We are a small workshop that builds teaching robots to order, mostly for schools, clubs and single hobbyists. Teachers ask for a six-legged servo walking robot with eighteen servo joints, so that a class can see each leg as a small three-joint arm and then program the gait.

It walks on table tops and smooth floors, steered without a wire from a phone or laptop. It has to step over pens and cables. Pupils set small loads on its back and pick it up by whatever is on top. One switch must cut every drive. When a joint drive fails, the teacher or our bench replaces it with hand tools, and a broken piece should be cheap to renew. Cells are changed without tools and charged outside the robot. Customers already keep 18650 cells, and these must fit.

It should be a middle-priced product. Most of the price may go into the drives, and little into tooling.

| Need | Target or limit |
|---|---|
| Quantity | 50 a year |
| Joints | 18 driven, three to a leg |
| Supply | two protected 18650 cells, 7.4 V nominal, up to 70 mm long |
| Payload on its back | 0.2 kg while walking |
| Mass with cells | 1.2 kg at most |
| Size standing on six feet | 370 × 370 mm, 130 mm high at most |
| Clear height under the body | 35 mm or more |
| Foot lift in walking | 15 mm or more |
| Walking speed on the level | 70 mm/s or more |
| Walking time on one charge | 40 min or more |
| Lifted by its top | holds at 20 N |
| Surroundings | indoors and dry; switched off in a parked car, up to 55 °C |

# The design

**What a foot has to carry**

I take 1.05 kg for the robot, of which eighteen 21 g class servos with horns make 378 g and the cells 94 g. With 0.2 kg on top, the weight is 12.3 N. A tripod gait keeps three feet down: two corner feet on one side and the middle foot on the other. The middle foot is then the worst placed, with 42 % of the weight, or 5.1 N.

The servo gives 0.44 N·m stalled, and I allow a third of that, 0.15 N·m, for long. So the distance from lift axis to foot decides the gait. With the feet 62 mm out, a tripod asks 5.1 N × 62 mm = 0.32 N·m, twice what the servo lasts at. I draw the feet in to 32 mm for walking. At the ends of a 50 mm stride the distance grows to 36 mm: 0.19 N·m, less about 0.02 for the leg's own weight, gives 0.17. That is above the lasting figure for a moment and well under stall. The wide stance stays for standing on six feet, where an even share asks 2.05 N × 62 mm = 0.13 N·m.

**Six legs that don't meet**

If all legs pointed straight sideways from hips in line, their feet would stand about 75 mm apart. Neighbours swing in opposite directions by 25 mm each, which leaves 25 mm between the centre lines of shins that are 40 mm wide. So I turn the corner legs out by 45°. The hips stand at x ±74.8, y ±44.8, and the middle ones at y ±61. Now neighbouring feet keep 74 mm along the walk, and the centre of the body stays about 41 mm inside the tripod.

The servos set the lengths. Two of them lie end to end in the thigh, shafts outermost. Each needs 20.9 mm from shaft to case end and 5.5 mm for its lug, together 52.8 mm, so the thigh is 54 mm. From hip to lift axis I take 38 mm: one plate stands halfway, its faces 17 mm from either axis, and the servo boxes' corners swing at 15.1 mm. A 93.5 mm shin puts the lift axes 65 mm above the floor, with the thigh 30° up and the shin 10° out.

**One joint, eighteen times**

The simple joint hangs the link on the servo's horn. At the hip, though, 5.1 N acts 74 mm from the shaft, and that puts 0.38 N·m of bending into the servo's output. I use a fork instead. One arm is driven by the horn; the other carries a 4 × 6 mm pin that runs in a 4 × 7 × 2.5 ball bearing in the box. Over the 28.5 mm between bearing and servo journal, the bending becomes a pair of 13 N side loads. The foot's 5.1 N along the hip's axis goes through idler arm and bearing into the box.

The idler arm runs 0.6 mm from the box. A cone round its pin stops 0.2 mm short of the bearing's inner ring, so a fork that comes out narrow lands on the ring and doesn't rub on the box. The same kind of joint serves hip, lift and knee. Hip and lift forks share the cross plate, a 42 mm disc with four notches.

**Plates, not shells**

Apart from the circuit board and the feet's soles, nineteen different pieces need making for 50 robots a year. Nineteen moulds can't be paid from that. Laser-cut sheet would suit the outlines, but not the stepped bearing seats and lead grooves. I print them all in filament, most as flat plates 3 to 5.4 mm thick, with M2 screws that enter the next plate's edge and meet a nut in a pocket. The layers then lie along the screws, and most broken plates are renewed alone. The price is 236 screws with nuts.

PLA softens at about the temperature of the parked car, so the plates are PETG. PETG slips on a table, so each foot gets a glued sole of 1 mm NBR.

The frame is a box: base, 4 mm walls 25.4 mm high, and top. Each hip arm has its own two cheeks and a cap, tied to both base and top. At an arm's root the foot's 5.1 N has a lever of 98 mm; over 28.4 mm between the middles of the plates that is about 18 N, pull in the base and push in the top. The top is an open ring, so that the electronics can be reached from above.

**Power and leads**

With all servos stalled the 5 V rail takes 18 A, so I buy a 20 A step-down module with a heat sink. Behind the cells sits a 15 A fuse. A small rocker can't break such a current; it switches the gates of MOSFETs, and opening it cuts every drive. The carrier board, 106 × 44 mm, also holds a Wi-Fi module, two PWM drivers and eighteen headers. The cells lie on a battery plate above the top, under a cover that snaps on and is tied by two thumbscrews, turned by hand.

Each thigh has two flat leads. They pass through windows in the cross plate and lie beside the hip servo's own lead in a groove under that servo, where a rib pinches them. I leave 67 mm free for the joints' travel and estimate that 60 is used.

**Putting it together**

Bearings go into base and thigh bottoms first, and cheeks, walls and carrier board onto the base. The pins are pressed in while the boxes are still empty: a tight pin may take 200 N, and a 5 mm anvil on the inner ring keeps that off the balls. Then come the thigh servos, the thigh top, and the drive arms that close the forks. The finished leg is pressed up into the base; its leads are laid in the open groove, and hip servo, cap and drive arm follow. Last come plugs, top, battery plate, cells, cover and its two thumbscrews.

To change a hip servo, the cover, battery plate, top, the hip's drive arm and the cap come off. A thigh servo needs the same, because its lead runs under the hip servo, and the thigh's top and the two drive arms over it come off too.

**Check against the brief**

- Quantity: not shown; no piece needs a mould, but the printer hours for 104 prints a robot must be worked out.
- Joints, supply: met; 18 servos, and a holder for two cells up to 70 mm long. With every servo stalled the cells give about 13 A, so cells with weaker protection may cut out. At 5.9 V it is 16 A, over the fuse's 15 A: the converter must cut out sooner.
- Payload: to be tested. The middle lift servos pass their lasting torque at the stride's ends; over the whole gait I estimate 0.11 N·m as their mean load for heating. A corner knee just reaches its own when its foot is furthest in: 4.8 N × 32 mm = 0.15 N·m. If servos overheat, stronger ones must go in.
- Mass: not shown. All but the prints weighs about 0.68 kg; solid prints add about 0.54 kg, and the sum of 1.22 kg is just over the limit. My 1.05 kg needs a sparser infill, still to be set and weighed.
- Size: met, about 319 × 334 mm and 113 mm high.
- Clear height: met, 44.8 mm under the cross plates, the lowest points.
- Foot lift: met, 20 mm. The knee is then at 58° of its 60° inward, so this stance has little more to give.
- Speed: met on paper, 50 mm in 0.6 s = 83 mm/s; no lift joint needs more than 130°/s of its 460.
- Walking time: to be tested. 2.6 Ah at an estimated 3.3 A gives 47 min.
- Lifting by the top: to be tested. Four hooks should hold about 30 N with the cover gripped by its long sides; a lift by its ends may pull them out, and with hooks alone the robot then drops from a pupil's hands. So two M3 thumbscrews, set diagonally, tie the cover's long sides to lugs on the battery plate. With the hooks out, each carries 10 N. That is about 1.3 MPa at the root of its 10 × 4.35 mm lug. The plate's nearest ear is bent most: 10 N × 18.5 mm on a neck of 10 × 3 mm gives 12 MPa, about a quarter of what PETG bears along its layers. Before release, a pull of 20 N by its sides and by its ends must show that it holds. A cover put on without its thumbscrews has only the hooks, so it needs captive ones, which aren't in the model yet.
- Parked car: to be tested. PETG keeps its shape at 55 °C, but the press fits may relax; any that slip after a soak at that heat must be glued.
- One switch: not shown; its MOSFETs aren't drawn yet. If one fails shorted, the cells must come out, so the switch must also hold off the converter's RUN pin.
- Hand tools: met; a hex key and a cross-head screwdriver free any servo.
- Price: not costed; servos, prints and labour must be added up.
- Cell change: met; thumbscrews and hooks open by hand.
- Wireless steering: not shown; the firmware must be written.

Some weak spots stay open. There are no brakes, so without power the robot sinks onto its cross plates. The joint limits are held only in software, which must refuse pupils' commands beyond them. The thigh leads bend tightly when the thigh hangs far below level, and need a life test; if they fail, the lift's range must shrink. The Wi-Fi module must be lifted out for its first firmware.

design.py (build123d, millimetres) builds the pieces and their assembly, and ends with product, the parts list, where each made piece names the folder of its shop programs. Its other words: bodies: what moves as one, the first standing still; joins: how the copies of a body hold; joints: a tree, each at 0 in the pose drawn; cables: drawn only; order: each copy with the way it comes from, and how far; show: about six seconds of the product at work; carries: the load of its use; yearly: how many are made in a year; spec: the ratings, loads, sizes and flows of such a product; drives: what moves each axis; tools: tool points with their payload; balances: it walks, flies, swims or balances. Part 1 of 2:

FILE: design.py
"""Six-legged walking robot with eighteen servo joints, built from printed plates, M2 screws and captive nuts."""
from math import acos, atan2, cos, degrees, hypot, radians, sin, sqrt, tan

from build123d import *


# Skeleton
CORNER_X, CORNER_Y, MIDDLE_Y = 74.8, 44.8, 61  # hip axes
COXA, FEMUR, TIBIA = 38, 54, 93.5
LIFT, SPLAY = 30, 10  # stance: thigh above level, shin out from plumb
FOOT_R = 6
FRAME_Z = FOOT_R + (TIBIA - FOOT_R) * cos(radians(SPLAY)) - FEMUR * sin(radians(LIFT))
# The head is at -x. Each leg: hip x, hip y, heading, and the side of its horns (1: anticlockwise from above).
LEGS = {
    "front left": (-CORNER_X, -CORNER_Y, 225, -1),
    "middle left": (0, -MIDDLE_Y, 270, 1),
    "rear left": (CORNER_X, -CORNER_Y, 315, 1),
    "rear right": (CORNER_X, CORNER_Y, 45, -1),
    "middle right": (0, MIDDLE_Y, 90, -1),
    "front right": (-CORNER_X, CORNER_Y, 135, 1),
}
HIP_RANGE, LIFT_RANGE, KNEE_RANGE = (-45, 45), (-90, 90), (-60, 90)  # held in software: from straight out, from level, from square to the thigh

# Plates and their fasteners
PLATE, WALL, EDGE, FIT, RELIEF_D = 3, 4, 0.5, 0.2, 1
M2, M2_CLEAR, SINK_D, HEAD_D, HEAD_H = 2, 2.2, 4, 3.8, 2
HEAD_EDGE, SOCKET_AF, SOCKET_DEPTH, CROSS_RECESS = 0.4, 1.5, 1.1, 2.2
NUT_AF, NUT_H, POCKET_W, POCKET_H, NUT_IN = 4, 1.6, 4.1, 2, 4  # NUT_IN: from a plate's edge to the middle of its pocket
BOLT_DEPTH = 7.6  # blind screw holes in a plate's edge
BOLT_L, HORN_BOLT_L, EAR_BOLT_L, LOBE_BOLT_L = 10, 6, 12, 14  # the last two reach through two plates

# Every joint: z along the servo's shaft from the middle of the fork, the case toward -x
BOTTOM_Z = -16.4  # leaves 0.6 to the idler arm
SEAT_Z, LUG_Z, ARM_Z = -11, 7, 17
CAP_Z, FORK_Z = LUG_Z + PLATE, ARM_Z + PLATE
BOX_W, BOX_END, BOX_R, BOX_EDGE = 21, 13, 4, 0.8
BOLT_Y = (BOX_W - WALL) / 2
WINDOW_Z, HEX_AF, EYELET_D, EYELET_PITCH = -2, 8, 2, 10
NOTCH_W, NOTCH_DEPTH, GROOVE_W, GROOVE_DEPTH, SCORE_W = 4.4, 2.4, 6, 2, 2
BEARING_BORE, BEARING_D, BEARING_W, RACE_D, SEAL_D = 3.995, 7, 2.5, 5, 5.1  # MR74-2RS, 4 x 7 x 2.5, its bore in mid tolerance
PIN_D, PIN_L, PIN_EDGE, PIN_DEPTH = 4, 6, 0.4, 2.4  # ISO 2338 4 h8 x 6 in a blind hole, so far into the arm
PIN_BOSS_D, PIN_BOSS_H = 9, 1.2  # a cone on the idler arm grips the pin up to the bearing
END_PLAY = 0.2  # a fork that comes out narrow lands with that cone on the inner ring, and still clears the box
BEARING_Z = PIN_BOSS_H + END_PLAY - ARM_Z
SEAT_D, PIN_HOLE_D, LEAD_IN = 6.95, 3.96, 0.3  # reamed press fits, which stretch the plastic by 0.7 and 1 %
SEAT_DRILL_D, DRILL_POINT, SHOULDER_D, SEAT_PAD, SEAT_PAD_L = 6.8, 118, 5.6, 0.6, 10  # behind each bearing
GRIP = 0.03  # of horns on their splines and plugs on their pins
KEY_L, KEY_T, KEY_H = 8, 2, 1.4  # keys on the side plates' edges locate them in top and bottom

# Servo, 21 g class
STALL, LASTING = 0.44, 0.15  # N m; it bears a third of its stall torque for long
SERVO_L, SERVO_W, SHAFT_IN = 27.8, 12.3, 6.9
SERVO_X = SHAFT_IN - SERVO_L / 2
LUG_L, LUG_T, LUG_HOLE_D = 5.5, 2, 2
STEP_X, STEP_Z, GEAR_Z, GEAR_SLOPE, GEAR_DRAFT = -11.2, 12.7, 15.4, 1.3, 0.4
TURRET_D, TURRET_Z, IDLER_X, IDLER_D, IDLER_Z = 11, 16.4, -6.5, 5, 16
SPLINE_D, SPLINE_ROOT, SPLINE_TEETH, SPLINE_Z, JOURNAL_Z, JOURNAL_PLAY = 5.9, 5.4, 25, 20.2, 12, 0.06  # 25T spline
OUTLET_Z, OUTLET = -4, (0.6, 4.6, 2.2)  # lead's grommet
HORN_D, HORN_T, HORN_EDGE, HORN_PITCH, HUB_D = 20.4, 2.3, 0.4, 15, 8
CENTRE_HEAD_D, CENTRE_HEAD_H, CENTRE_L, CENTRE_TAP, CENTRE_Z = 3, 0.6, 4, 5, 21  # the horn's own screw, sunk in its middle hole

# Thigh and hip arm
THIGH_BOLTS, THIGH_WINDOWS = (-28, 0, 28), (-14, 14)  # from the thigh's middle
HIP_ROOT, HIP_TAIL, HIP_WINDOW, TAIL_EDGE = -30, -28, -7.5, 1
HIP_HEEL, HIP_HEEL_Z, HIP_HEEL_R = -25, -0.5, 2
HIP_NOSE_BOLT, HIP_LOBE_BOLT, HIP_BASE_BOLT = 4, -24, -19
RAMP_SIDE, RAMP_MIDDLE, TONGUE_Z = -19, -22, 14  # where the cap's tail starts to rise, and its tongue in the top's notch
LANE_Y, HIP_GROOVE_W, HIP_PAD = 3.4, 10.4, 0.8  # a leg's three flat leads of 3.3 x 1.1 lie side by side under its hip servo
RIB_X, RIB_CREST, RIB_GAP = -15, 1, 0.9  # a rib across that groove pinches them against the servo's case

# Yoke
ARM_W, ARM_HEAD_D, ARM_TAIL, ARM_NECK = 15, 23, 24, 9.8
NOTCH_FIT, EAR_RELIEF_D, EAR_RELIEF_AT = 0.1, 1.6, (1.35, 5.2)  # the ears carry the lift's torque: a snug notch, and wider reliefs that spare their roots
MARK_W, MARK_STEP = 1, 45  # calibration notches round the idler arms
CROSS_D, CROSS_X, CROSS_SLOT, CROSS_SLOT_AT = 42, COXA / 2, (9.6, 4.4), 10.8

# Shin, from the knee
SHIN_SHOULDER, SHIN_WAIST, SHIN_END, SHIN_WAIST_W, SHIN_END_W, SHIN_END_R = 20.5, 22, 70, 13.4, 7, 1.5
SHIN_BARS, BAR_W = (36, 50, 64), 4.2
SHIN_BOLTS = SHIN_BARS[::2]
SHIN_WINDOW_W, SHIN_FLARE, SHIN_FLARE_W = (8.2, 6.4), (40.5, 41.5), (5.2, 4.7)
SHIELD_TOP, SHIELD_CORNER, SHIELD_POINT, SHIELD_POINT_W, SHIELD_POINT_R = 30, 1.5, 92, 13.4, 3
SCALLOP_R, SCALLOP_DEPTH = 8.5, 3.2
FOOT_W, FOOT_BACK, FOOT_SEAT, FOOT_BACK_R = 9.6, 84.2, 86.5, 2.4
FOOT_EDGE = 0.9  # a chamfer in place of a round, as the tip is printed on its side
FOOT_NUT, FOOT_BOLT = 81.6, 90.4  # the screw's head lies under the sole
SOLE_T, SOLE_W, SOLE_ARC = 1, 8.6, 150
SHIELD_FACE, SHIELD_FACE_SCALE, SHIELD_FACE_DEPTH, SHIELD_EYE_D = 54.4, 0.7, 0.8, 3.6

# Face relief on cover and shields, at the cover's size, from the middle of the head
FACE_L, FACE_W, FACE_R, EYE_X, EYE_Y, EYE_D = 15, 28, 3.5, -1, 6.3, 5.2
AERIAL_X, AERIAL_D, AERIAL_FOOT, STROKE = -14.4, 3.8, -8.7, 1.8
MOUTH = ((9.8, 19.6), (13, 14))

# Frame, z from the lift axes
FLOOR_Z, ROOF_Z = BOTTOM_Z + PLATE, 12
TOP_Z, DECK_Z = ROOF_Z + PLATE, ROOF_Z + 2 * PLATE
BASE_X, BASE_Y, GUSSET, TOP_X, TOP_Y = 62.5, 32.5, 2.5, 63, 33
SIDE_Y, SIDE_L, SIDE_R, SIDE_BOLT, EAR_X, SIDE_TABS, SIDE_TAB_W = 28, 96, 3, 20.7, 42.7, (-34.5, 0, 34.5), 4
END_X, END_L, END_R, END_BOLT, END_TABS, END_TAB_W = 58.5, 34, 2, 5, (-11.5, 11.5), 3.4
PORT_Z, PORT_R, SIDE_PORT_X, END_PORT_Y, MIDDLE_PORT = -1, 7.5, 50.7, 19, (27, 12)
VENT_X, VENT_PITCH, VENT = 32.5, 5, (2, 12)
LOBE_END, LOBE_W, LOBE_CORNER, MIDDLE_LOBE_W, LOBE_NOTCH, LOBE_NOTCH_W = -21, 28.4, 2.8, 21.4, -25.5, 10.4
HATCH, HATCH_CORNER = (108, 46), 6  # plugs, fuse, module and the tilted board come out through the top
FLOOR_VENTS, FLOOR_VENT_PITCH = (3, 3), 12  # air for the board
BOSS_X, BOSS_Y, BOSS_D, BOSS_H, PILOT_D = 49.5, 18.5, 5, 3, 1.75
BOARD_SCREW = (2.2, 6.5, 4.2, 1.8)  # thread-forming: thread, length, head across and high

# Battery plate and cover
DECK_X, DECK_Y, DECK_END_W, EAR_R, EAR_BLEND = 55.7, 26, 32, 5, 7
DECK_SLOTS, DECK_SLOT = (-17, 0, 17), (6, 30)
BRACKET_L, BRACKET_T, BRACKET_H = 12, 2, 4
WIRE_SLOT_X, WIRE_SLOT = -42.5, (6, 14)  # for the switch's wires and plug
DUCT_X, DUCT_L, DUCT_W, DUCT_H, DUCT_EDGE, DUCT_OPENING = 46.5, 13, (23, 19.4), 7, 0.8, (8.8, 13.4)  # the cells' wires and plug go down through this box
POD_L, POD_W, POD_BRIDGE, SWITCH_UP = 6, 18.4, 9.4, 5  # holds the switch in the front arch, facing out
COVER_L, COVER_W, COVER_H, COVER_R, COVER_EDGE = 107, 54, 30, 10, 2
COVER_WALL = 2
COVER_ROOF = 3
ARCH_R, SKIRT_ARCH = 13.5, (42, 2.7)
PANEL_X, PANEL, RECESS, COVER_FACE = 40, (17, 32.4), 1.4, -5.4
PEG_X, PEG_Y, PEG_D, PEG_L, PEG_EDGE, POST_D = 46.5, 18.5, 5, 5, 1, 8  # pegs enter the battery plate first and lead the hooks to their slots
HOOK_X, HOOK_Y, HOOK_W, HOOK_T, HOOK_TIP, HOOK_ROOT = 10, 21.4, 16, 2.6, 2.8, 4  # four hooks hold it against three times the robot's weight
HOOK_BARB, HOOK_CATCH, HOOK_SLOPE = 0.8, 0.8, 1 / tan(radians(60))  # the barbs point inward, so that a grip on the sides tightens them; they let go at a pull on the ends
TIE_X, TIE_Z, TIE_LUG, TIE_D, TIE_L, TIE_CLEAR = 25, 8, (10, 13), 3, 6, 3.4  # two M3 thumbscrews, set diagonally, tie the cover's long sides to lugs beside the cell holder
TIE_NUT_AF, TIE_NUT_H, TIE_POCKET, TIE_COLLAR, TIE_HEAD = 5.5, 2.4, 5.6, (6, 2), (10, 4)

# Cells and switch
CELL_D, CELL_L, CELL_PITCH, BUTTON_D, BUTTON_H = 18.6, 68, 19, 6.5, 1  # IEC 18650 with its protection board; the holder takes cells up to 70 long
HOLDER, HOLDER_WALL, HOLDER_SIDE_H, HOLDER_BOLT = (77, 40.5, 19), 1.5, 13, 26
HOLDER_BOLT_L, HOLDER_COLLAR_D, HOLDER_LEAD_Y, HOLDER_LEAD_Z = 6, 5.8, 3.5, 10
SWITCH_BODY, SWITCH_BEZEL, ROCKER = (8.6, 13.2, 10), (10.4, 15, 1.4), (7, 11, 2.6)  # KCD11, in an opening of 8.8 x 13.4
SWITCH_PANEL, SWITCH_BARB, TERMINAL, TERMINAL_Y, TERMINAL_EYE = 1.4, 0.5, (3.6, 0.6, 6.5), 3.5, 1.5

# Carrier board
BOARD, BOARD_CORNER, BOARD_HOLE_D = (106, 44, 1.6), 2, 2.4
BOARD_Z = FLOOR_Z + BOSS_H
PITCH, POST, POST_HOLE_D, POST_TAIL, POST_L, CRIMP = 2.54, 0.64, 1, 3, 6, 1.6  # 2.54 mm pin headers
HEADER_Y, HEADER_GROUP, HEADER_STEP, HEADER_H, PLUG_H = 16, 37.5, 3.8, 2.5, 14
MODULE_X, MODULE, MODULE_PINS, MODULE_ROWS, SOCKET_H = -25, (51, 21, 1), 20, 17.78, 5  # Raspberry Pi Pico W
MODULE_PIN_L, MODULE_PARTS = 3.5, ((-24, (5.6, 8, 2.7)), (-1, (7, 7, 0.9)), (12.5, (10, 12, 1.8)))  # USB socket, processor, radio
CONVERTER_X, CONVERTER = 37.5, (15, 15, 4.3)  # LTM4637, LGA-133
SINK, SINK_FINS, SINK_WALL = (14, 14, 8), 6, 1  # finned, on top of the converter
INLET_X, INLET, INLET_PITCH, INLET_PIN_D, INLET_HOLE_D, INLET_KEY = 10.5, (10.2, 5.2, 10.7), 5, 1.6, 1.8, 1.5  # XT30; nothing taller stands within a finger's width of it
FUSE_AT, FUSE_PITCH, FUSE_HOLE_D = (15.5, -17), (9.92, 3.4), 1.78  # Keystone 3568, for a mini blade fuse
JACK_AT, JACK, JACK_OFFSET, JACK_PITCH, JACK_PIN, JACK_HOLE_D = (-17, -16.5), (4.5, 5.9, 6), 0.55, 2, 0.5, 0.75  # JST PH, for the switch
JACK_DEPTH, JACK_KEY, JACK_GRIP = 4.8, 1, 2
LEAD_D, LEAD_BEND, WIRE_D, WIRE_BEND, CORE_D, CORE_BEND = 1.1, 3.8, 1.8, 6, 1.2, 4  # servo leads, the cells' wires, the switch's wires

LOW = (Align.CENTER, Align.CENTER, Align.MIN)
HIGH = (Align.CENTER, Align.CENTER, Align.MAX)
SIDES = (-1, 1)
QUARTERS = [(a, b) for a in SIDES for b in SIDES]
HIPS = {leg: Pos(x, y) * Rot(0, 0, heading) for leg, (x, y, heading, _) in LEGS.items()}
SIDE_TOP_BOLTS = [(a * SIDE_BOLT, b * SIDE_Y) for a, b in QUARTERS]
EAR_BOLTS = [(a * EAR_X, b * SIDE_Y) for a, b in QUARTERS]
END_BOLTS = [(a * END_X, b * END_BOLT) for a, b in QUARTERS]
BOSSES = [(a * BOSS_X, b * BOSS_Y) for a, b in QUARTERS]
PEGS = [(a * PEG_X, b * PEG_Y) for a, b in QUARTERS]
HEADERS = {
    (leg, joint): (HEADER_GROUP * x / CORNER_X + step * HEADER_STEP * hand * y / abs(y), HEADER_Y * y / abs(y))
    for leg, (x, y, _, hand) in LEGS.items()
    for joint, step in (("lift", -1), ("hip", 0), ("knee", 1))
}


def level(z):
    return Plane.XY.offset(z)


def face_at(part, z):
    """The largest level face at a height."""
    return max((f for f in part.faces().filter_by(Plane.XY) if abs(f.center().Z - z) < 1e-4), key=lambda f: f.area)


def relieved(length, width):
    """A rectangular opening whose corners are relieved, so that a square piece seats in it."""
    with BuildSketch() as opening:
        Rectangle(length, width)
        with GridLocations(length, width, 2, 2):
            Circle(RELIEF_D / 2)
    return opening.sketch


def hexagon(across_flats):
    with BuildSketch() as shape:
        RegularPolygon(across_flats / 2, 6, major_radius=False)
    return shape.sketch


def edge_bolt(nut_in=NUT_IN):
    """What a screw takes out of a plate's edge: its hole from z = 0 down, and the nut's pocket through the plate along y."""
    with BuildPart() as room:
        Cylinder(M2_CLEAR / 2, BOLT_DEPTH, align=HIGH)
        with Locations((0, 0, -nut_in)):
            Box(POCKET_W, 2 * WALL, POCKET_H)
    return room.part


def face_head():
    with BuildSketch() as head:
        Rectangle(FACE_L, FACE_W)
        fillet(head.vertices().group_by(Axis.X)[0], FACE_R)
    return head.sketch


def face_strokes():
    with BuildSketch() as strokes:
        with Locations((AERIAL_X, 0)):
            Circle(AERIAL_D / 2)
        with Locations(((AERIAL_X + AERIAL_FOOT) / 2, 0)):
            SlotOverall(AERIAL_FOOT - AERIAL_X, STROKE)
        for x, length in MOUTH:
            with Locations((x, 0)):
                SlotOverall(length, STROKE, rotation=90)
    return strokes.sketch


def box_outline(x0, x1, both_ends):
    """Plan of a servo box, with round corners at its free ends."""
    with BuildSketch() as plan:
        with Locations(((x0 + x1) / 2, 0)):
            Rectangle(x1 - x0, BOX_W)
        fillet(plan.vertices() if both_ends else plan.vertices().group_by(Axis.X)[-1], BOX_R)
    return plan.sketch


def tail_edges(part):
    """The outer upright edges at the inner end of a hip arm."""
    return [e for e in part.edges().filter_by(Axis.Z) if abs(e.center().X - HIP_TAIL) < 1e-4 and abs(e.center().Y) > BOLT_Y]


def mouth_edges(part):
    """The inner upright edges at a side plate's round ends, over which the leads bend."""
    inner = [e for e in part.edges().filter_by(Axis.Z) if abs(e.center().Y + BOX_W / 2 - WALL) < 1e-4]
    return [e for e in inner if abs(e.center().X - HIP_TAIL) > 1e-4]


def side_window():
    """A hexagonal window ringed by four small holes."""
    with BuildSketch() as window:
        add(hexagon(HEX_AF))
        with GridLocations(EYELET_PITCH, EYELET_PITCH, 2, 2):
            Circle(EYELET_D / 2)
    return window.sketch


def keys(x_list):
    """Keys on both edges of a servo box's -y side plate, flush with its inner face."""
    with BuildPart() as keyed:
        with BuildSketch(Plane.XZ.offset(BOX_W / 2 - WALL)) as shape:
            with Locations(*[(x, (SEAT_Z + LUG_Z) / 2) for x in x_list]):
                Rectangle(KEY_L, LUG_Z - SEAT_Z + 2 * KEY_H)
            chamfer(shape.vertices(), EDGE)
        extrude(amount=KEY_T)
    return keyed.part


def keyways(x_list):
    """Blind pockets for those keys in the plates above and below, on both sides."""
    with BuildPart() as pockets:
        with Locations(*[(x, s * (BOX_W / 2 - WALL + KEY_T / 2), (SEAT_Z + LUG_Z) / 2) for x in x_list for s in SIDES]):
            Box(KEY_L + FIT, KEY_T + FIT, LUG_Z - SEAT_Z + 2 * (KEY_H + FIT))
        with Locations(*[(x, 0, LUG_Z) for x in x_list]):  # above, they open into the servo's window
            Box(KEY_L + FIT, BOX_W - WALL, KEY_H + FIT, align=LOW)
    return pockets.part


def sunk_bolt():
    """Hole and open head recess of a screw that enters a servo box from below, on its +y side."""
    with BuildPart() as room:
        with Locations((0, BOLT_Y, BOTTOM_Z)):
            Cylinder(M2_CLEAR / 2, SEAT_Z - BOTTOM_Z, align=LOW)
            Box(NOTCH_W, NOTCH_W, NOTCH_DEPTH, align=LOW)
    return room.part


def seat(d, depth, lead_in):
    """A press-fit bore from z = 0 down, with its lead-in."""
    with BuildPart() as bore:
        Cylinder(d / 2, depth, align=HIGH)
        Cone(d / 2, d / 2 + lead_in, lead_in, align=HIGH)
    return bore.part


def bearing_seat():
    """Enters a servo box from below. Its wide mouth clears the idler arm's cone, and the rim of the drill's cone stops the outer ring."""
    mouth, shoulder = BEARING_Z - BOTTOM_Z, BEARING_Z + BEARING_W
    with BuildPart() as room:
        with Locations(Pos(0, 0, BOTTOM_Z) * Rot(180, 0, 0)):
            add(seat(SEAT_D, mouth + BEARING_W, mouth))
        with Locations((0, 0, shoulder)):
            Cone(SEAT_DRILL_D / 2, 0, SEAT_DRILL_D / 2 / tan(radians(DRILL_POINT / 2)), align=LOW)
            Cylinder(SHOULDER_D / 2, SEAT_Z - shoulder, align=LOW)
    return room.part


def lead_groove(length, axes):
    """Way for a lead under the servos; a pad in it carries the lead over the bearing at each axis."""
    with BuildPart() as groove:
        with Locations((0, 0, SEAT_Z)):
            Box(length, GROOVE_W, GROOVE_DEPTH, align=HIGH)
        with Locations(*[(x, 0, SEAT_Z - GROOVE_DEPTH) for x in axes]):
            Box(SEAT_PAD_L, GROOVE_W, SEAT_PAD, align=LOW, mode=Mode.SUBTRACT)
    return groove.part


# ---------------------------------------------------------------- thigh

THIGH_END, THIGH_AXES = FEMUR / 2 + BOX_END, (-FEMUR / 2, FEMUR / 2)


def make_thigh_side():
    with BuildPart() as side:
        with BuildSketch(level(SEAT_Z)):
            add(box_outline(-THIGH_END, THIGH_END, True))
            with Locations((0, -BOLT_Y)):
                Rectangle(2 * THIGH_END, WALL, mode=Mode.INTERSECT)
        extrude(amount=LUG_Z - SEAT_Z)
        chamfer(mouth_edges(side), EDGE)
        add(keys(THIGH_WINDOWS))
        with BuildSketch(Plane.XZ):
            with Locations(*[(x, WINDOW_Z) for x in THIGH_WINDOWS]):
                add(side_window())
        extrude(amount=BOX_W, mode=Mode.SUBTRACT)
        for z, flip in ((LUG_Z, 0), (SEAT_Z, 180)):
            with Locations(*[Pos(x, -BOLT_Y, z) * Rot(flip, 0, 0) for x in THIGH_BOLTS]):
                add(edge_bolt(), mode=Mode.SUBTRACT)
    return side.part


def make_thigh_top():
    with BuildPart() as top:
        with BuildSketch(level(LUG_Z)):
            add(box_outline(-THIGH_END, THIGH_END, True))
        extrude(amount=PLATE)
        chamfer(face_at(top, CAP_Z).edges(), BOX_EDGE)
        with BuildSketch(level(LUG_Z)):
            with GridLocations(FEMUR + 2 * SERVO_X, 0, 2, 1):
                add(relieved(SERVO_L + FIT, SERVO_W + FIT))
            with Locations(*[(x, s * BOLT_Y) for x in THIGH_BOLTS for s in SIDES]):
                Circle(M2_CLEAR / 2)
        extrude(amount=PLATE, mode=Mode.SUBTRACT)
        add(keyways(THIGH_WINDOWS), mode=Mode.SUBTRACT)
    return top.part


def make_thigh_bottom():
    with BuildPart() as bottom:
        with BuildSketch(level(BOTTOM_Z)):
            add(box_outline(-THIGH_END, THIGH_END, True))
        extrude(amount=SEAT_Z - BOTTOM_Z)
        chamfer(face_at(bottom, BOTTOM_Z).edges(), BOX_EDGE)
        add(lead_groove(2 * THIGH_END, THIGH_AXES), mode=Mode.SUBTRACT)  # the knee servo's lead runs under both servos
        with BuildSketch(Plane.YZ):  # centre line, to set the calibration notches against
            with Locations((0, BOTTOM_Z)):
                RegularPolygon(SCORE_W / 2, 4)
        extrude(amount=FEMUR / 2 - BEARING_D, both=True, mode=Mode.SUBTRACT)
        with Locations(*[Pos(x, 0) * Rot(0, 0, turn) for x in THIGH_BOLTS for turn in (0, 180)]):
            add(sunk_bolt(), mode=Mode.SUBTRACT)
        with Locations(*[(x, 0) for x in THIGH_AXES]):
            add(bearing_seat(), mode=Mode.SUBTRACT)
        add(keyways(THIGH_WINDOWS), mode=Mode.SUBTRACT)
    return bottom.part


# ---------------------------------------------------------------- hip arm


def make_hip_cheek_1():
    with BuildPart() as cheek:
        with BuildSketch(level(SEAT_Z)):
            add(box_outline(HIP_TAIL, BOX_END, False))
            with Locations((0, -BOLT_Y)):
                Rectangle(-2 * HIP_TAIL, WALL, mode=Mode.INTERSECT)
        extrude(amount=LUG_Z - SEAT_Z)
        chamfer(mouth_edges(cheek), EDGE)
        chamfer(tail_edges(cheek), TAIL_EDGE)
        add(keys([HIP_WINDOW]))
        with BuildSketch(Plane.XZ):
            with Locations((HIP_WINDOW, WINDOW_Z)):
                add(side_window())
            with Locations((HIP_HEEL, HIP_HEEL_Z)):
                RectangleRounded(BOX_W, BOX_W, HIP_HEEL_R, align=Align.MAX)
        extrude(amount=BOX_W, mode=Mode.SUBTRACT)
        for z, flip, inner in ((LUG_Z, 0, HIP_LOBE_BOLT), (SEAT_Z, 180, HIP_BASE_BOLT)):
            with Locations(*[Pos(x, -BOLT_Y, z) * Rot(flip, 0, 0) for x in (HIP_NOSE_BOLT, inner)]):
                add(edge_bolt(), mode=Mode.SUBTRACT)
    return cheek.part


def make_hip_cheek_2():
    with BuildPart() as cheek:
        add(mirror(make_hip_cheek_1(), Plane.XZ, mode=Mode.PRIVATE))
    return cheek.part


def make_hip_cap():
    rise = ROOF_Z - CAP_Z
    with BuildPart() as cap:
        with BuildSketch(level(LUG_Z)):
            add(box_outline(HIP_TAIL, BOX_END, False))
        extrude(amount=PLATE)
        chamfer(face_at(cap, CAP_Z).edges().sort_by(Axis.X)[1:], BOX_EDGE)
        with BuildSketch(Plane.XZ):  # the tail rises to the frame's top
            Polygon((HIP_TAIL, CAP_Z - BOX_EDGE), (RAMP_SIDE + BOX_EDGE, CAP_Z - BOX_EDGE), (RAMP_SIDE - rise, ROOF_Z), (HIP_TAIL, ROOF_Z), align=None)
        extrude(amount=BOX_W / 2, both=True)
        with BuildSketch(Plane.XZ):
            Polygon((RAMP_MIDDLE, CAP_Z), (0, CAP_Z), (0, ROOF_Z), (RAMP_MIDDLE - rise, ROOF_Z), align=None)
        extrude(amount=(SERVO_W + FIT) / 2, both=True, mode=Mode.SUBTRACT)
        with BuildSketch(Plane.XZ):  # the tongue locates it in the top
            back = LOBE_NOTCH + FIT
            Polygon((back, CAP_Z), (RAMP_MIDDLE, CAP_Z), (RAMP_MIDDLE - rise, TONGUE_Z), (back + LEAD_IN, TONGUE_Z), (back, TONGUE_Z - LEAD_IN), align=None)
        extrude(amount=LOBE_NOTCH_W / 2 - FIT, both=True)
        chamfer(tail_edges(cap), TAIL_EDGE)
        with BuildSketch(level(LUG_Z)):
            with Locations((SERVO_X, 0)):
                add(relieved(SERVO_L + FIT, SERVO_W + FIT))
            with Locations(*[(x, s * BOLT_Y) for x in (HIP_NOSE_BOLT, HIP_LOBE_BOLT) for s in SIDES]):
                Circle(M2_CLEAR / 2)
        extrude(amount=ROOF_Z - LUG_Z, mode=Mode.SUBTRACT)
        add(keyways([HIP_WINDOW]), mode=Mode.SUBTRACT)
    return cap.part


# ---------------------------------------------------------------- forks: yoke and shin


def horn_holes():
    """What a horn's hub, screws and nuts take out of a drive arm."""
    with BuildPart() as room:
        with Locations((0, 0, ARM_Z)):
            Cylinder((HUB_D + FIT) / 2, PLATE, align=LOW)
            with GridLocations(HORN_PITCH, 0, 2, 1):
                Cylinder(M2_CLEAR / 2, PLATE, align=LOW)
        with BuildSketch(level(ARM_Z)):
            with GridLocations(HORN_PITCH, 0, 2, 1):
                add(hexagon(POCKET_W), rotation=30)
        extrude(amount=NUT_H)
    return room.part


def marks(angles):
    """Calibration notches in the round end of an idler arm."""
    with BuildSketch() as notches:
        with Locations(*[Rot(0, 0, a) * Pos(-ARM_W / 2, 0) for a in angles]):
            RegularPolygon(MARK_W / sqrt(2), 4)
    return notches.sketch


def pin_boss():
    """On an idler arm's inner face; its tip is no wider than the bearing's inner ring."""
    with BuildPart() as boss:
        with Locations((0, 0, ARM_Z)):
            Cone(RACE_D / 2, PIN_BOSS_D / 2, PIN_BOSS_H, align=HIGH)
    return boss.part


def pin_hole():
    with BuildPart() as room:
        with Locations(Pos(0, 0, ARM_Z - PIN_BOSS_H) * Rot(180, 0, 0)):
            add(seat(PIN_HOLE_D, PIN_BOSS_H + PIN_DEPTH, LEAD_IN))
    return room.part


def yoke_arm(head_d):
    """Blank of a yoke arm, lying on +z of its joint, notched for the cross plate."""
    with BuildPart() as arm:
        with BuildSketch(level(ARM_Z)):
            Circle(head_d / 2)
            Rectangle(ARM_TAIL, ARM_W, align=(Align.MIN, Align.CENTER))
        extrude(amount=PLATE)
        chamfer(arm.edges().filter_by(Axis.Z).group_by(Axis.X)[-1], EDGE)
        chamfer(face_at(arm, FORK_Z).edges(), EDGE)
        with BuildSketch(level(ARM_Z)):
            with Locations(*[(CROSS_X, s * (ARM_NECK + ARM_W) / 2) for s in SIDES]):
                Rectangle(WALL + NOTCH_FIT, ARM_W)
            with Locations(*[(CROSS_X + a * EAR_RELIEF_AT[0], b * EAR_RELIEF_AT[1]) for a, b in QUARTERS]):
                Circle(EAR_RELIEF_D / 2)
        extrude(amount=PLATE, mode=Mode.SUBTRACT)
        with Locations((CROSS_X, 0, FORK_Z)):
            CounterSinkHole(M2_CLEAR / 2, SINK_D / 2, counter_sink_angle=90)
    return arm.part


def make_yoke_drive_arm():
    with BuildPart() as arm:
        add(yoke_arm(ARM_HEAD_D))
        add(horn_holes(), mode=Mode.SUBTRACT)
    return arm.part


def make_yoke_idler_arm():
    with BuildPart() as arm:
        add(yoke_arm(ARM_W))
        with BuildSketch(level(ARM_Z)):
            add(marks(range(-2 * MARK_STEP, 3 * MARK_STEP, MARK_STEP)))
        extrude(amount=PLATE, mode=Mode.SUBTRACT)
        add(pin_boss())
        add(pin_hole(), mode=Mode.SUBTRACT)
    return arm.part


CROSS_SEATS = [Rot(turn, 0, 0) * Pos(0, 0, ARM_Z) * Rot(0, 0, 90) for turn in (0, 90, 180, 270)]


def make_yoke_cross_plate():
    """Stands in the YZ plane: the hip's arms sit in its notches on z, the thigh's in those on y. A servo's plug passes any of its windows."""
    with BuildPart() as cross:
        with BuildSketch(Plane.YZ):
            Circle(CROSS_D / 2)
            with PolarLocations(ARM_Z + WALL, 4):
                add(relieved(2 * WALL, ARM_NECK + FIT), mode=Mode.SUBTRACT)
            with PolarLocations(CROSS_SLOT_AT, 4, 45):
                RectangleRounded(*CROSS_SLOT, EDGE, mode=Mode.SUBTRACT)
        extrude(amount=WALL / 2, both=True)
        chamfer([e for f in cross.faces().filter_by(Plane.YZ) for w in f.inner_wires() for e in w.edges()], LEAD_IN)  # spares the leads
        with Locations(*CROSS_SEATS):
            add(edge_bolt(), mode=Mode.SUBTRACT)
    return cross.part


def shin_arm(head_d):
    """Blank of a shin arm, lying on +z of the knee, mortised for the shield's tabs."""
    first, second, third = SHIN_BARS
    mortise = WALL + FIT
    with BuildPart() as arm:
        with BuildSketch(level(ARM_Z)) as plan:
            half = [(0, ARM_W / 2), (SHIN_SHOULDER, ARM_W / 2), (SHIN_WAIST, SHIN_WAIST_W / 2), (SHIN_END, SHIN_END_W / 2)]
            Polygon(*[(x, -y) for x, y in half], *half[::-1], align=None)
            fillet(plan.vertices().group_by(Axis.X)[-1], SHIN_END_R)
            Circle(head_d / 2)
        extrude(amount=PLATE)
        chamfer(face_at(arm, FORK_Z).edges(), EDGE)
        with BuildSketch(level(ARM_Z)):
            half = [(SHIN_WAIST, SHIN_WINDOW_W[0] / 2), (first - BAR_W / 2, SHIN_WINDOW_W[1] / 2)]
            Polygon(*[(x, -y) for x, y in half], *half[::-1], align=None)
            half = [(SHIN_FLARE[0], mortise / 2), (SHIN_FLARE[1], SHIN_FLARE_W[0] / 2), (second - BAR_W / 2, SHIN_FLARE_W[1] / 2)]
            Polygon(*[(x, -y) for x, y in half], *half[::-1], align=None)
            pitch = second - first
            for bar in SHIN_BARS:
                with Locations((bar + pitch / 2, 0)):
                    Rectangle(pitch - BAR_W, mortise)
            with Locations(*[(bar + a * (BAR_W + EDGE) / 2, s * (mortise - EDGE) / 2) for bar, a in ((first, 1), (second, 1), (third, -1), (third, 1)) for s in SIDES]):
                Circle(RELIEF_D / 2)
        extrude(amount=PLATE, mode=Mode.SUBTRACT)
        with Locations(*[(x, 0, FORK_Z) for x in SHIN_BOLTS]):
            CounterSinkHole(M2_CLEAR / 2, SINK_D / 2, counter_sink_angle=90)
    return arm.part


def make_shin_drive_arm():
    with BuildPart() as arm:
        add(shin_arm(ARM_HEAD_D))
        add(horn_holes(), mode=Mode.SUBTRACT)
    return arm.part


def make_shin_idler_arm():
    with BuildPart() as arm:
        add(shin_arm(ARM_W))
        with BuildSketch(level(ARM_Z)):
            add(marks([s * k * MARK_STEP for s in SIDES for k in (1, 2)]))
            with Locations(*[(ARM_W / 2, s * ARM_W / 2) for s in SIDES]):
                Polygon((-1.5 * MARK_W, 0), (0, -MARK_W / 2), (1.5 * MARK_W, 0), (0, MARK_W / 2), align=None)
        extrude(amount=PLATE, mode=Mode.SUBTRACT)
        add(pin_boss())
        add(pin_hole(), mode=Mode.SUBTRACT)
    return arm.part


SHIELD_SEATS = [Rot(s * 90, 0, 0) * Pos(x, 0, ARM_Z) for s in SIDES for x in SHIN_BOLTS]
FOOT_SEAT_AT = Pos(FOOT_SEAT, 0, 0) * Rot(0, 90, 0) * Rot(0, 0, 90)


def make_shin_shield():
    """Lies in the XY plane with x along the shin from the knee and its face on +z."""
    with BuildPart() as shield:
        with BuildSketch() as plan:
            half = [(SHIELD_TOP, FORK_Z), (SHIN_END, FORK_Z), (SHIELD_POINT, SHIELD_POINT_W / 2)]
            Polygon(*[(x, -y) for x, y in half], *half[::-1], align=None)
            fillet(plan.vertices().group_by(Axis.X)[-1], SHIELD_POINT_R)
            fillet(plan.vertices().group_by(Axis.X)[0], SHIELD_CORNER)
            with Locations((SHIELD_TOP + SCALLOP_DEPTH - SCALLOP_R, 0)):
                Circle(SCALLOP_R, mode=Mode.SUBTRACT)
            fillet([v for v in plan.vertices().group_by(Axis.X)[0] if abs(v.Y) < SCALLOP_R], SHIELD_POINT_R)
            with Locations(*[(x, s * (ARM_Z + WALL / 2)) for x in SHIN_BARS for s in SIDES]):
                add(relieved(BAR_W + FIT, WALL), mode=Mode.SUBTRACT)
            with Locations((FOOT_SEAT + FOOT_R, 0)):
                add(relieved(2 * FOOT_R, FOOT_W + FIT), mode=Mode.SUBTRACT)
            with Locations((SHIELD_FACE, 0)):
                add(scale(face_strokes(), SHIELD_FACE_SCALE, about=(0, 0, 0), mode=Mode.PRIVATE), mode=Mode.SUBTRACT)
            with Locations(*[(SHIELD_FACE + EYE_X, s * EYE_Y * SHIELD_FACE_SCALE) for s in SIDES]):
                Circle(SHIELD_EYE_D / 2, mode=Mode.SUBTRACT)
        extrude(amount=WALL / 2, both=True)
        with BuildSketch(level(WALL / 2)):
            with Locations((SHIELD_FACE, 0)):
                add(scale(face_head(), SHIELD_FACE_SCALE, about=(0, 0, 0), mode=Mode.PRIVATE))
        extrude(amount=-SHIELD_FACE_DEPTH, mode=Mode.SUBTRACT)
        with Locations(*SHIELD_SEATS):
            add(edge_bolt(), mode=Mode.SUBTRACT)
        with Locations(FOOT_SEAT_AT):
            add(edge_bolt(nut_in=FOOT_SEAT - FOOT_NUT), mode=Mode.SUBTRACT)
    return shield.part


def sole_section(outside):
    """The sole's arc, about the origin and toward +x."""
    with BuildSketch() as band:
        with BuildLine():
            CenterArc((0, 0), (FOOT_R - SOLE_T + outside) / 2, -SOLE_ARC / 2, SOLE_ARC)
        trace(line_width=outside - FOOT_R + SOLE_T)
    return band.sketch


def make_foot_sole():
    """A strip of rubber sheet, laid round the foot tip."""
    with BuildPart() as sole:
        with BuildSketch(Plane.XZ):
            add(sole_section(FOOT_R))
        extrude(amount=SOLE_W / 2, both=True)
    return sole.part


def make_foot_tip():
    """In the shield's coordinates: it straddles the notch in the point."""
    with BuildPart() as foot:
        with BuildSketch(Plane.XZ) as profile:
            with Locations((TIBIA - FOOT_R, 0)):
                Circle(FOOT_R)
                Rectangle(2 * FOOT_R, 2 * FOOT_R, align=(Align.MIN, Align.CENTER), mode=Mode.INTERSECT)
                Rectangle(TIBIA - FOOT_R - FOOT_BACK, 2 * FOOT_R, align=(Align.MAX, Align.CENTER))
            fillet(profile.vertices().group_by(Axis.X)[0], FOOT_BACK_R)
        extrude(amount=FOOT_W / 2, both=True)
        chamfer([e for f in foot.faces().filter_by(Plane.XZ) for e in f.edges()], FOOT_EDGE)
        with BuildSketch(Plane.XZ):  # bed for the sole
            with Locations((TIBIA - FOOT_R, 0)):
                add(sole_section(FOOT_R + SOLE_T))
        extrude(amount=FOOT_W, both=True, mode=Mode.SUBTRACT)
        with Locations((FOOT_SEAT - FOOT_R, 0, 0)):
            Box(2 * FOOT_R, 2 * FOOT_W, WALL + FIT, mode=Mode.SUBTRACT)
        with Locations(Pos(FOOT_BOLT, 0, 0) * Rot(0, 90, 0)):
            CounterSinkHole(M2_CLEAR / 2, SINK_D / 2, counter_sink_angle=90)
    return foot.part


# ---------------------------------------------------------------- frame


def mortises():
    """Openings in base and top for the walls' tabs."""
    with BuildSketch() as openings:
        with Locations(*[(x, s * SIDE_Y) for x in SIDE_TABS for s in SIDES]):
            add(relieved(SIDE_TAB_W + FIT, WALL + FIT))
        with Locations(*[(s * END_X, y) for y in END_TABS for s in SIDES]):
            add(relieved(WALL + FIT, END_TAB_W + FIT))
        with Locations(*SIDE_TOP_BOLTS, *EAR_BOLTS, *END_BOLTS):
            Circle(M2_CLEAR / 2)
    return openings.sketch


def frame_outline(x, y, arm_w):
    """A rectangle whose corners are cut off where corner arms of that width leave it."""
    offset = CORNER_X - CORNER_Y
    quarter = [(x, x - offset - arm_w / sqrt(2)), (y + offset - arm_w / sqrt(2), y)]
    half = quarter + [(-a, b) for a, b in quarter[::-1]]
    with BuildSketch() as plan:
        Polygon(*half, *[(-a, -b) for a, b in half], align=None)
    return plan.sketch


def base_arm():
    """One of the base's six arms, round its hip axis."""
    with BuildPart() as arm:
        with BuildSketch(level(BOTTOM_Z)):
            add(box_outline(HIP_ROOT, BOX_END, False))
        extrude(amount=SEAT_Z - BOTTOM_Z)
        chamfer(face_at(arm, BOTTOM_Z).edges().sort_by(Axis.X)[1:], BOX_EDGE)
        with BuildSketch(Plane.XZ):
            Polygon((HIP_ROOT, FLOOR_Z), (HIP_TAIL, FLOOR_Z), (HIP_HEEL, SEAT_Z), (HIP_ROOT, SEAT_Z), align=None)
        extrude(amount=BOX_W, both=True, mode=Mode.SUBTRACT)
        with BuildSketch(Plane.XZ):  # the leads' groove is open from above and at both ends, so that no plug has to pass it
            floor, rise = SEAT_Z - GROOVE_DEPTH, GROOVE_DEPTH - RIB_GAP
            with Locations((0, floor)):
                Rectangle(-2 * HIP_ROOT, GROOVE_DEPTH, align=(Align.CENTER, Align.MIN))
                Trapezoid(SEAT_PAD_L, HIP_PAD, 45, align=(Align.CENTER, Align.MIN), mode=Mode.SUBTRACT)
            with Locations((RIB_X, floor)):
                Trapezoid(RIB_CREST + 2 * rise, rise, 45, align=(Align.CENTER, Align.MIN), mode=Mode.SUBTRACT)
        extrude(amount=HIP_GROOVE_W / 2, both=True, mode=Mode.SUBTRACT)
        add(bearing_seat(), mode=Mode.SUBTRACT)
        with Locations(*[Pos(x, 0) * Rot(0, 0, turn) for x in (HIP_NOSE_BOLT, HIP_BASE_BOLT) for turn in (0, 180)]):
            add(sunk_bolt(), mode=Mode.SUBTRACT)
        add(keyways([HIP_WINDOW]), mode=Mode.SUBTRACT)
    return arm.part


def make_body_base():
    with BuildPart() as base:
        with BuildSketch(level(BOTTOM_Z)):
            add(frame_outline(BASE_X, BASE_Y, BOX_W))
            with Locations(*[(a * BOX_W / 2, b * BASE_Y) for a, b in QUARTERS]):
                RegularPolygon(GUSSET, 4)
        extrude(amount=PLATE)
        chamfer(face_at(base, FLOOR_Z).edges(), EDGE)
        with Locations(*HIPS.values()):
            add(base_arm())
        with BuildSketch(level(BOTTOM_Z)):
            add(mortises())
            with GridLocations(FLOOR_VENT_PITCH, FLOOR_VENT_PITCH, *FLOOR_VENTS):
                add(hexagon(HEX_AF))
        extrude(amount=PLATE, mode=Mode.SUBTRACT)
        with Locations(*[(x, y, BOARD_Z) for x, y in BOSSES]):
            Cylinder(BOSS_D / 2, BOSS_H, align=HIGH)
            Hole(PILOT_D / 2)
    return base.part


def make_body_top():
    root, reach = HIP_TAIL - WALL, MIDDLE_Y + LOBE_END - TOP_Y
    with BuildPart() as top:
        with BuildSketch(level(ROOF_Z)):
            add(frame_outline(TOP_X, TOP_Y, LOBE_W))
            corner = [(root, LOBE_W / 2), (LOBE_END - LOBE_CORNER, LOBE_W / 2), (LOBE_END, LOBE_W / 2 - LOBE_CORNER)]
            middle = [(LOBE_END - reach, MIDDLE_LOBE_W / 2 + reach), (LOBE_END, MIDDLE_LOBE_W / 2)]
            for leg, hip in HIPS.items():
                half = middle if "middle" in leg else corner
                with Locations(hip):
                    Polygon(*[(x, -y) for x, y in half], *half[::-1], align=None)
            with Locations(*[hip * Pos(LOBE_NOTCH + WALL, 0) for hip in HIPS.values()]):
                add(relieved(2 * WALL, LOBE_NOTCH_W), mode=Mode.SUBTRACT)
            add(mortises(), mode=Mode.SUBTRACT)
        extrude(amount=PLATE)
        with BuildSketch(level(ROOF_Z)) as hatch:
            Rectangle(*HATCH)
            chamfer(hatch.vertices(), HATCH_CORNER)
        extrude(amount=PLATE, mode=Mode.SUBTRACT)
        with Locations(*[hip * Pos(HIP_LOBE_BOLT, s * BOLT_Y, TOP_Z) for hip in HIPS.values() for s in SIDES]):
            CounterSinkHole(M2_CLEAR / 2, SINK_D / 2, counter_sink_angle=90)
    return top.part


def wall_outline(length, corner, tabs, tab_w, port):
    """A frame wall with tabs on both edges and a cable port at each end."""
    middle = (FLOOR_Z + ROOF_Z) / 2
    with BuildSketch() as plan:
        with Locations((0, middle)):
            RectangleRounded(length, ROOF_Z - FLOOR_Z, corner)
        with Locations(*[(x + s * (tab_w + EDGE) / 2, z) for x in tabs for s in SIDES for z in (FLOOR_Z + EDGE / 2, ROOF_Z - EDGE / 2)]):
            Circle(RELIEF_D / 2, mode=Mode.SUBTRACT)
        with Locations(*[(x, middle) for x in tabs]):
            Rectangle(tab_w, TOP_Z - BOTTOM_Z)
        ends = plan.vertices().group_by(Axis.Y)
        chamfer(ends[0] + ends[-1], LEAD_IN)
        with Locations(*[(s * port, PORT_Z) for s in SIDES]):
            Circle(PORT_R, mode=Mode.SUBTRACT)
    return plan.sketch


def wall_seats(bolts):
    return [Pos(s * x, 0, z) * Rot(flip, 0, 0) for z, flip in ((ROOF_Z, 0), (FLOOR_Z, 180)) for x in bolts for s in SIDES]


def make_body_side_wall():
    with BuildPart() as wall:
        with BuildSketch(Plane.XZ):
            add(wall_outline(SIDE_L, SIDE_R, SIDE_TABS, SIDE_TAB_W, SIDE_PORT_X))
            with Locations((0, PORT_Z)):
                SlotOverall(*MIDDLE_PORT, mode=Mode.SUBTRACT)
            with Locations(*[(s * VENT_X, PORT_Z) for s in SIDES]):
                with GridLocations(VENT_PITCH, 0, 3, 1):
                    RectangleRounded(*VENT, EDGE, mode=Mode.SUBTRACT)
        extrude(amount=WALL / 2, both=True)
        with Locations(*wall_seats((SIDE_BOLT, EAR_X))):
            add(edge_bolt(), mode=Mode.SUBTRACT)
    return wall.part


def make_body_end_wall():
    with BuildPart() as wall:
        with BuildSketch(Plane.XZ):
            add(wall_outline(END_L, END_R, END_TABS, END_TAB_W, END_PORT_Y))
            with Locations((0, PORT_Z)):
                add(hexagon(HEX_AF), mode=Mode.SUBTRACT)
        extrude(amount=WALL / 2, both=True)
        with Locations(*wall_seats((END_BOLT,))):
            add(edge_bolt(), mode=Mode.SUBTRACT)
    return wall.part


DUCT_Z, SWITCH_Z = DECK_Z + DUCT_H, DECK_Z + SWITCH_UP
HOOK_PLANES = [Plane.YZ.offset(s * HOOK_X) for s in SIDES]
TIES = [Pos(s * TIE_X, s * COVER_W / 2, DECK_Z + TIE_Z) * Rot(-90 * s, 0, 0) for s in SIDES]  # on the cover's long faces, z outward


def switch_opening():
    """Through the pod along +x. The switch's clips catch behind the rim, and the roof's slopes hold its upper corners."""
    height, rim = (SWITCH_BODY[0] + FIT) / 2, (SWITCH_BODY[1] + FIT) / 2
    wide = rim + SWITCH_BARB
    with BuildPart() as room:
        with BuildSketch(Plane.YZ):
            half = [(wide, -height), (wide, height - SWITCH_BARB), (POD_BRIDGE / 2, height + rim - POD_BRIDGE / 2)]
            Polygon(*half, *[(-y, z) for y, z in half[::-1]], align=None)
        extrude(amount=POD_L)
        with BuildSketch():
            half = [(0, rim + LEAD_IN), (LEAD_IN, rim), (SWITCH_PANEL, rim), (SWITCH_PANEL + SWITCH_BARB, wide), (POD_L, wide)]
            Polygon(*[(x, -y) for x, y in half], *half[::-1], align=None)
        extrude(amount=ARCH_R, both=True, mode=Mode.INTERSECT)
    return room.part

def tie_room():
    """What a thumbscrew and its nut take out of a lug; z = 0 is the cover's outer face."""
    with BuildPart() as room:
        Cylinder(TIE_CLEAR / 2, TIE_L, align=HIGH)
        with BuildSketch(level(TIE_NUT_H - TIE_L)):
            add(hexagon(TIE_POCKET))
        extrude(amount=-TIE_L)
    return room.part


def make_battery_plate():
    room = (HOLDER[0] + 2 * FIT, HOLDER[1] + 2 * FIT)
    with BuildPart() as deck:
        with BuildSketch(level(TOP_Z)) as plan:
            cut = DECK_Y - DECK_END_W / 2
            quarter = [(DECK_X, DECK_END_W / 2), (DECK_X - cut, DECK_Y)]
            half = quarter + [(-x, y) for x, y in quarter[::-1]]
            Polygon(*half, *[(-x, -y) for x, y in half], align=None)
            with Locations(*EAR_BOLTS):
                Circle(EAR_R)
            fillet([v for v in plan.vertices() if abs(abs(v.X) - EAR_X) < EAR_R and DECK_END_W / 2 < abs(v.Y) < SIDE_Y - EDGE], EAR_BLEND)
            with Locations(*[(x, 0) for x in DECK_SLOTS]):
                SlotOverall(*DECK_SLOT[::-1], rotation=90, mode=Mode.SUBTRACT)
            with Locations((WIRE_SLOT_X, 0)):
                SlotOverall(*WIRE_SLOT[::-1], rotation=90, mode=Mode.SUBTRACT)
            with GridLocations(2 * HOLDER_BOLT, 0, 2, 1):
                Circle(M2_CLEAR / 2, mode=Mode.SUBTRACT)
        extrude(amount=PLATE)
        with BuildSketch(level(TOP_Z)):  # pockets for the holder's nuts
            with GridLocations(2 * HOLDER_BOLT, 0, 2, 1):
                add(hexagon(POCKET_W))
        extrude(amount=NUT_H, mode=Mode.SUBTRACT)
        with BuildSketch(level(DECK_Z)):  # corner brackets locate the cell holder
            outer = [size + 2 * BRACKET_T for size in room]
            RectangleRounded(*outer, BRACKET_T)
            Rectangle(*room, mode=Mode.SUBTRACT)
            Rectangle(outer[0] - 2 * BRACKET_L, outer[1], mode=Mode.SUBTRACT)
            Rectangle(outer[0], outer[1] - 2 * BRACKET_L, mode=Mode.SUBTRACT)
        extrude(amount=BRACKET_H)
        with BuildSketch(Plane.YZ.offset(DUCT_X)):
            foot, crown = (w / 2 for w in DUCT_W)
            Polygon((-foot, DECK_Z), (foot, DECK_Z), (crown, DUCT_Z), (-crown, DUCT_Z), align=None)
        extrude(amount=DUCT_L / 2, both=True)
        chamfer(face_at(deck, DUCT_Z).edges(), DUCT_EDGE)
        with Locations((DUCT_X, 0, TOP_Z)):
            Box(*DUCT_OPENING, DUCT_Z - TOP_Z, align=LOW, mode=Mode.SUBTRACT)
        with BuildSketch(Plane.YZ.offset(-DECK_X)):
            with Locations((0, DECK_Z)):
                Circle(ARCH_R - FIT)
                Rectangle(POD_W, ARCH_R, align=(Align.CENTER, Align.MIN), mode=Mode.INTERSECT)
        extrude(amount=POD_L)
        with Locations((-DECK_X, 0, SWITCH_Z)):
            add(switch_opening(), mode=Mode.SUBTRACT)
        with Locations(*[(x, y, DECK_Z) for x, y in EAR_BOLTS]):
            CounterSinkHole(M2_CLEAR / 2, SINK_D / 2, counter_sink_angle=90)
        with Locations(*[(x, y, DECK_Z) for x, y in PEGS]):
            CounterSinkHole((PEG_D + 2 * FIT) / 2, PEG_D / 2 + FIT + EDGE, counter_sink_angle=90)
        with BuildSketch(*HOOK_PLANES):  # undercut slots for the cover's hooks
            outer, wide, catch = HOOK_Y + HOOK_T + HOOK_BARB + FIT, HOOK_Y - HOOK_BARB - FIT, DECK_Z - HOOK_CATCH
            Polygon((wide, TOP_Z), (outer, TOP_Z), (outer, DECK_Z), (HOOK_Y, DECK_Z), (HOOK_Y, catch), (wide, catch - (HOOK_BARB + FIT) * HOOK_SLOPE), align=None)
            mirror(about=Plane.YZ)
        extrude(amount=HOOK_W / 2 + EDGE, both=True, mode=Mode.SUBTRACT)
        inner, outer = room[1] / 2, COVER_W / 2 - COVER_WALL - FIT
        with Locations(*[(s * TIE_X, s * (inner + outer) / 2, DECK_Z) for s in SIDES]):  # lugs for the cover's thumbscrews
            Box(TIE_LUG[0], outer - inner, TIE_LUG[1], align=LOW)
        with Locations(*TIES):
            add(tie_room(), mode=Mode.SUBTRACT)
    return deck.part


def make_cover():
    """Stands on z = 0."""
    with BuildPart() as cover:
        with BuildSketch():
            RectangleRounded(COVER_L, COVER_W, COVER_R)
        extrude(amount=COVER_H)
        fillet(face_at(cover, COVER_H).edges(), COVER_EDGE)
        with BuildSketch() as room:
            RectangleRounded(COVER_L - 2 * COVER_WALL, COVER_W - 2 * COVER_WALL, COVER_R - COVER_WALL)
            with Locations(*PEGS):  # corner posts
                Circle(POST_D / 2, mode=Mode.SUBTRACT)
            for x, y in PEGS:
                with Locations((x * (1 + POST_D / PEG_X), y)):
                    Rectangle(2 * POST_D, POST_D, mode=Mode.SUBTRACT)
                with Locations((x, y * (1 + POST_D / PEG_Y))):
                    Rectangle(POST_D, 2 * POST_D, mode=Mode.SUBTRACT)
        extrude(amount=COVER_H - COVER_ROOF, mode=Mode.SUBTRACT)
        with BuildSketch(Plane.YZ):
            Circle(ARCH_R)
        extrude(amount=COVER_L, both=True, mode=Mode.SUBTRACT)
        with BuildSketch(Plane.XZ):
            Ellipse(*SKIRT_ARCH)
        extrude(amount=COVER_W, both=True, mode=Mode.SUBTRACT)
        with BuildSketch(level(COVER_H)):
            with GridLocations(2 * PANEL_X, 0, 2, 1):
                Rectangle(*PANEL)
            with Locations((COVER_FACE, 0)):
                add(face_head())
                add(face_strokes())
            with Locations(*[(COVER_FACE + EYE_X, s * EYE_Y) for s in SIDES]):
                Circle(EYE_D / 2, mode=Mode.SUBTRACT)
        extrude(amount=-RECESS, mode=Mode.SUBTRACT)
        with Locations(*PEGS):
            Cylinder(PEG_D / 2, PEG_L, align=HIGH)
        chamfer(cover.edges().group_by(Axis.Z)[0], PEG_EDGE)
        with BuildSketch(*HOOK_PLANES):  # each hook's root is tied to roof and wall
            outer, wall, roof = HOOK_Y + HOOK_T, (COVER_W - COVER_WALL) / 2, COVER_H - COVER_ROOF
            Polygon((HOOK_Y, roof), (HOOK_Y, -HOOK_CATCH), (HOOK_Y - HOOK_BARB, -HOOK_CATCH - HOOK_BARB * HOOK_SLOPE), (HOOK_Y + FIT, -HOOK_TIP), (outer, -HOOK_TIP),
                    (outer, roof - HOOK_ROOT), (wall, roof - HOOK_ROOT), (wall, roof), align=None)
            mirror(about=Plane.YZ)
        extrude(amount=HOOK_W / 2, both=True)
        with Locations(*[Pos(0, 0, -DECK_Z) * tie for tie in TIES]):  # holes for the thumbscrews
            Cylinder(TIE_CLEAR / 2, 2 * COVER_WALL, align=HIGH, mode=Mode.SUBTRACT)
    return cover.part


# ---------------------------------------------------------------- bought parts


def make_servo_case():
    far, half = SHAFT_IN - SERVO_L, SERVO_W / 2
    with BuildPart() as case:
        with BuildSketch(Plane.XZ):
            Polygon((far, SEAT_Z), (SHAFT_IN, SEAT_Z), (SHAFT_IN, CAP_Z), (SHAFT_IN - GEAR_DRAFT, GEAR_Z), (STEP_X + GEAR_DRAFT, GEAR_Z), (STEP_X, STEP_Z),
                    (far + GEAR_SLOPE, STEP_Z), (far, CAP_Z), align=None)
        extrude(amount=half, both=True)
        with BuildSketch(level(LUG_Z)):
            with Locations((SERVO_X, 0)):
                Rectangle(SERVO_L + 2 * LUG_L, SERVO_W)
                with GridLocations(SERVO_L + LUG_L, 0, 2, 1):
                    Circle(LUG_HOLE_D / 2, mode=Mode.SUBTRACT)
        extrude(amount=-LUG_T)
        with Locations((0, 0, GEAR_Z)):
            Cylinder(TURRET_D / 2, TURRET_Z - GEAR_Z, align=LOW)
        with Locations((IDLER_X, 0, GEAR_Z)):
            Cylinder(IDLER_D / 2, IDLER_Z - GEAR_Z, align=LOW)
        with Locations((SHAFT_IN + OUTLET[0] / 2, 0, OUTLET_Z)):
            Box(*OUTLET)
        with Locations((0, 0, TURRET_Z)):
            Hole((SPLINE_D + JOURNAL_PLAY) / 2, TURRET_Z - JOURNAL_Z)
    return case.part


def spline(tight=0):
    with BuildSketch() as teeth:
        step = 180 / SPLINE_TEETH
        Polygon(*[(Rot(0, 0, k * step) * Pos(((SPLINE_ROOT if k % 2 else SPLINE_D) - tight) / 2, 0)).position for k in range(2 * SPLINE_TEETH)], align=None)
    return teeth.sketch


def make_servo_output():
    with BuildPart() as output:
        with Locations((0, 0, JOURNAL_Z + JOURNAL_PLAY)):
            Cylinder(SPLINE_D / 2, ARM_Z - EDGE - JOURNAL_Z, align=LOW)
        with BuildSketch(level(SPLINE_Z)):
            add(spline())
        extrude(amount=TURRET_Z - SPLINE_Z)
        with Locations((0, 0, SPLINE_Z)):
            Hole(M2 / 2, CENTRE_TAP)
    return output.part


def make_servo_horn():
    with BuildPart() as horn:
        with Locations((0, 0, FORK_Z)):
            Cylinder(HORN_D / 2, HORN_T, align=LOW)
        chamfer(horn.edges().filter_by(GeomType.CIRCLE), HORN_EDGE)
        with Locations((0, 0, FORK_Z)):
            Cylinder(HUB_D / 2, PLATE, align=HIGH)
        with BuildSketch(level(ARM_Z)):
            add(spline(GRIP))
        extrude(amount=SPLINE_Z - ARM_Z, mode=Mode.SUBTRACT)
        with Locations((0, 0, FORK_Z + HORN_T)):
            CounterBoreHole(M2_CLEAR / 2, (CENTRE_HEAD_D + FIT / 2) / 2, FORK_Z + HORN_T - CENTRE_Z)
            with GridLocations(HORN_PITCH, 0, 2, 1):
                Hole(M2_CLEAR / 2)
    return horn.part


def cross_recess(width):
    """Phillips recess from z = 0 down."""
    with BuildPart() as recess:
        for plane in (Plane.XZ, Plane.YZ):
            with BuildSketch(plane):
                Polygon((-width / 2, 0), (-width / 6, -width / 2), (width / 6, -width / 2), (width / 2, 0), align=None)
            extrude(amount=width / 9, both=True)
    return recess.part


def make_countersunk_screw(length):
    """ISO 7046 M2."""
    land = (SINK_D - HEAD_D) / 2
    with BuildPart() as screw:
        with BuildSketch(Plane.XZ):
            Polygon((0, 0), (0, -length), (M2 / 2, -length), (M2 / 2, (M2 - SINK_D) / 2), (HEAD_D / 2, -land), (HEAD_D / 2, 0), align=None)
        revolve(axis=Axis.Z)
        add(cross_recess(CROSS_RECESS), mode=Mode.SUBTRACT)
    return screw.part


def make_socket_screw(length):
    """ISO 4762 M2."""
    with BuildPart() as screw:
        Cylinder(HEAD_D / 2, HEAD_H, align=LOW)
        fillet(screw.edges().sort_by(Axis.Z)[-1], HEAD_EDGE)
        Cylinder(M2 / 2, length, align=HIGH)
        with BuildSketch(level(HEAD_H)):
            add(hexagon(SOCKET_AF))
        extrude(amount=-SOCKET_DEPTH, mode=Mode.SUBTRACT)
    return screw.part


def make_pan_screw(d, length, head_d, head_h):
    with BuildPart() as screw:
        Cylinder(head_d / 2, head_h, align=LOW)
        chamfer(screw.edges().sort_by(Axis.Z)[-1], head_h / 3)
        Cylinder(d / 2, length, align=HIGH)
        with Locations((0, 0, head_h)):
            add(cross_recess(head_d / 2), mode=Mode.SUBTRACT)
    return screw.part


def make_thumbscrew():
    """Its collar bears on the cover at z = 0."""
    with BuildPart() as screw:
        Cylinder(TIE_COLLAR[0] / 2, TIE_COLLAR[1], align=LOW)
        with Locations((0, 0, TIE_COLLAR[1])):
            Cylinder(TIE_HEAD[0] / 2, TIE_HEAD[1], align=LOW)
        chamfer(screw.edges().sort_by(Axis.Z)[-1], EDGE)
        Cylinder(TIE_D / 2, TIE_L, align=HIGH)
    return screw.part


def make_nut(d=M2, across_flats=NUT_AF, height=NUT_H):
    """ISO 4032, M2 unless told otherwise."""
    with BuildPart() as nut:
        extrude(hexagon(across_flats), height)
        Hole(d / 2)
    return nut.part


def make_pin():
    with BuildPart() as pin:
        Cylinder(PIN_D / 2, PIN_L, align=LOW)
        chamfer(pin.edges().filter_by(GeomType.CIRCLE), PIN_EDGE)
    return pin.part


def make_bearing_ring(bore, outside):
    with BuildPart() as ring:
        Cylinder(outside / 2, BEARING_W, align=LOW)
        Hole(bore / 2)
    return ring.part


def make_cell():
    with BuildPart() as cell:
        Cylinder(CELL_D / 2, CELL_L - BUTTON_H, align=LOW)
        chamfer(cell.edges().filter_by(GeomType.CIRCLE), EDGE)
        Cylinder(BUTTON_D / 2, CELL_L, align=LOW)
    return cell.part


CELL_Z = HOLDER_WALL + CELL_D / 2
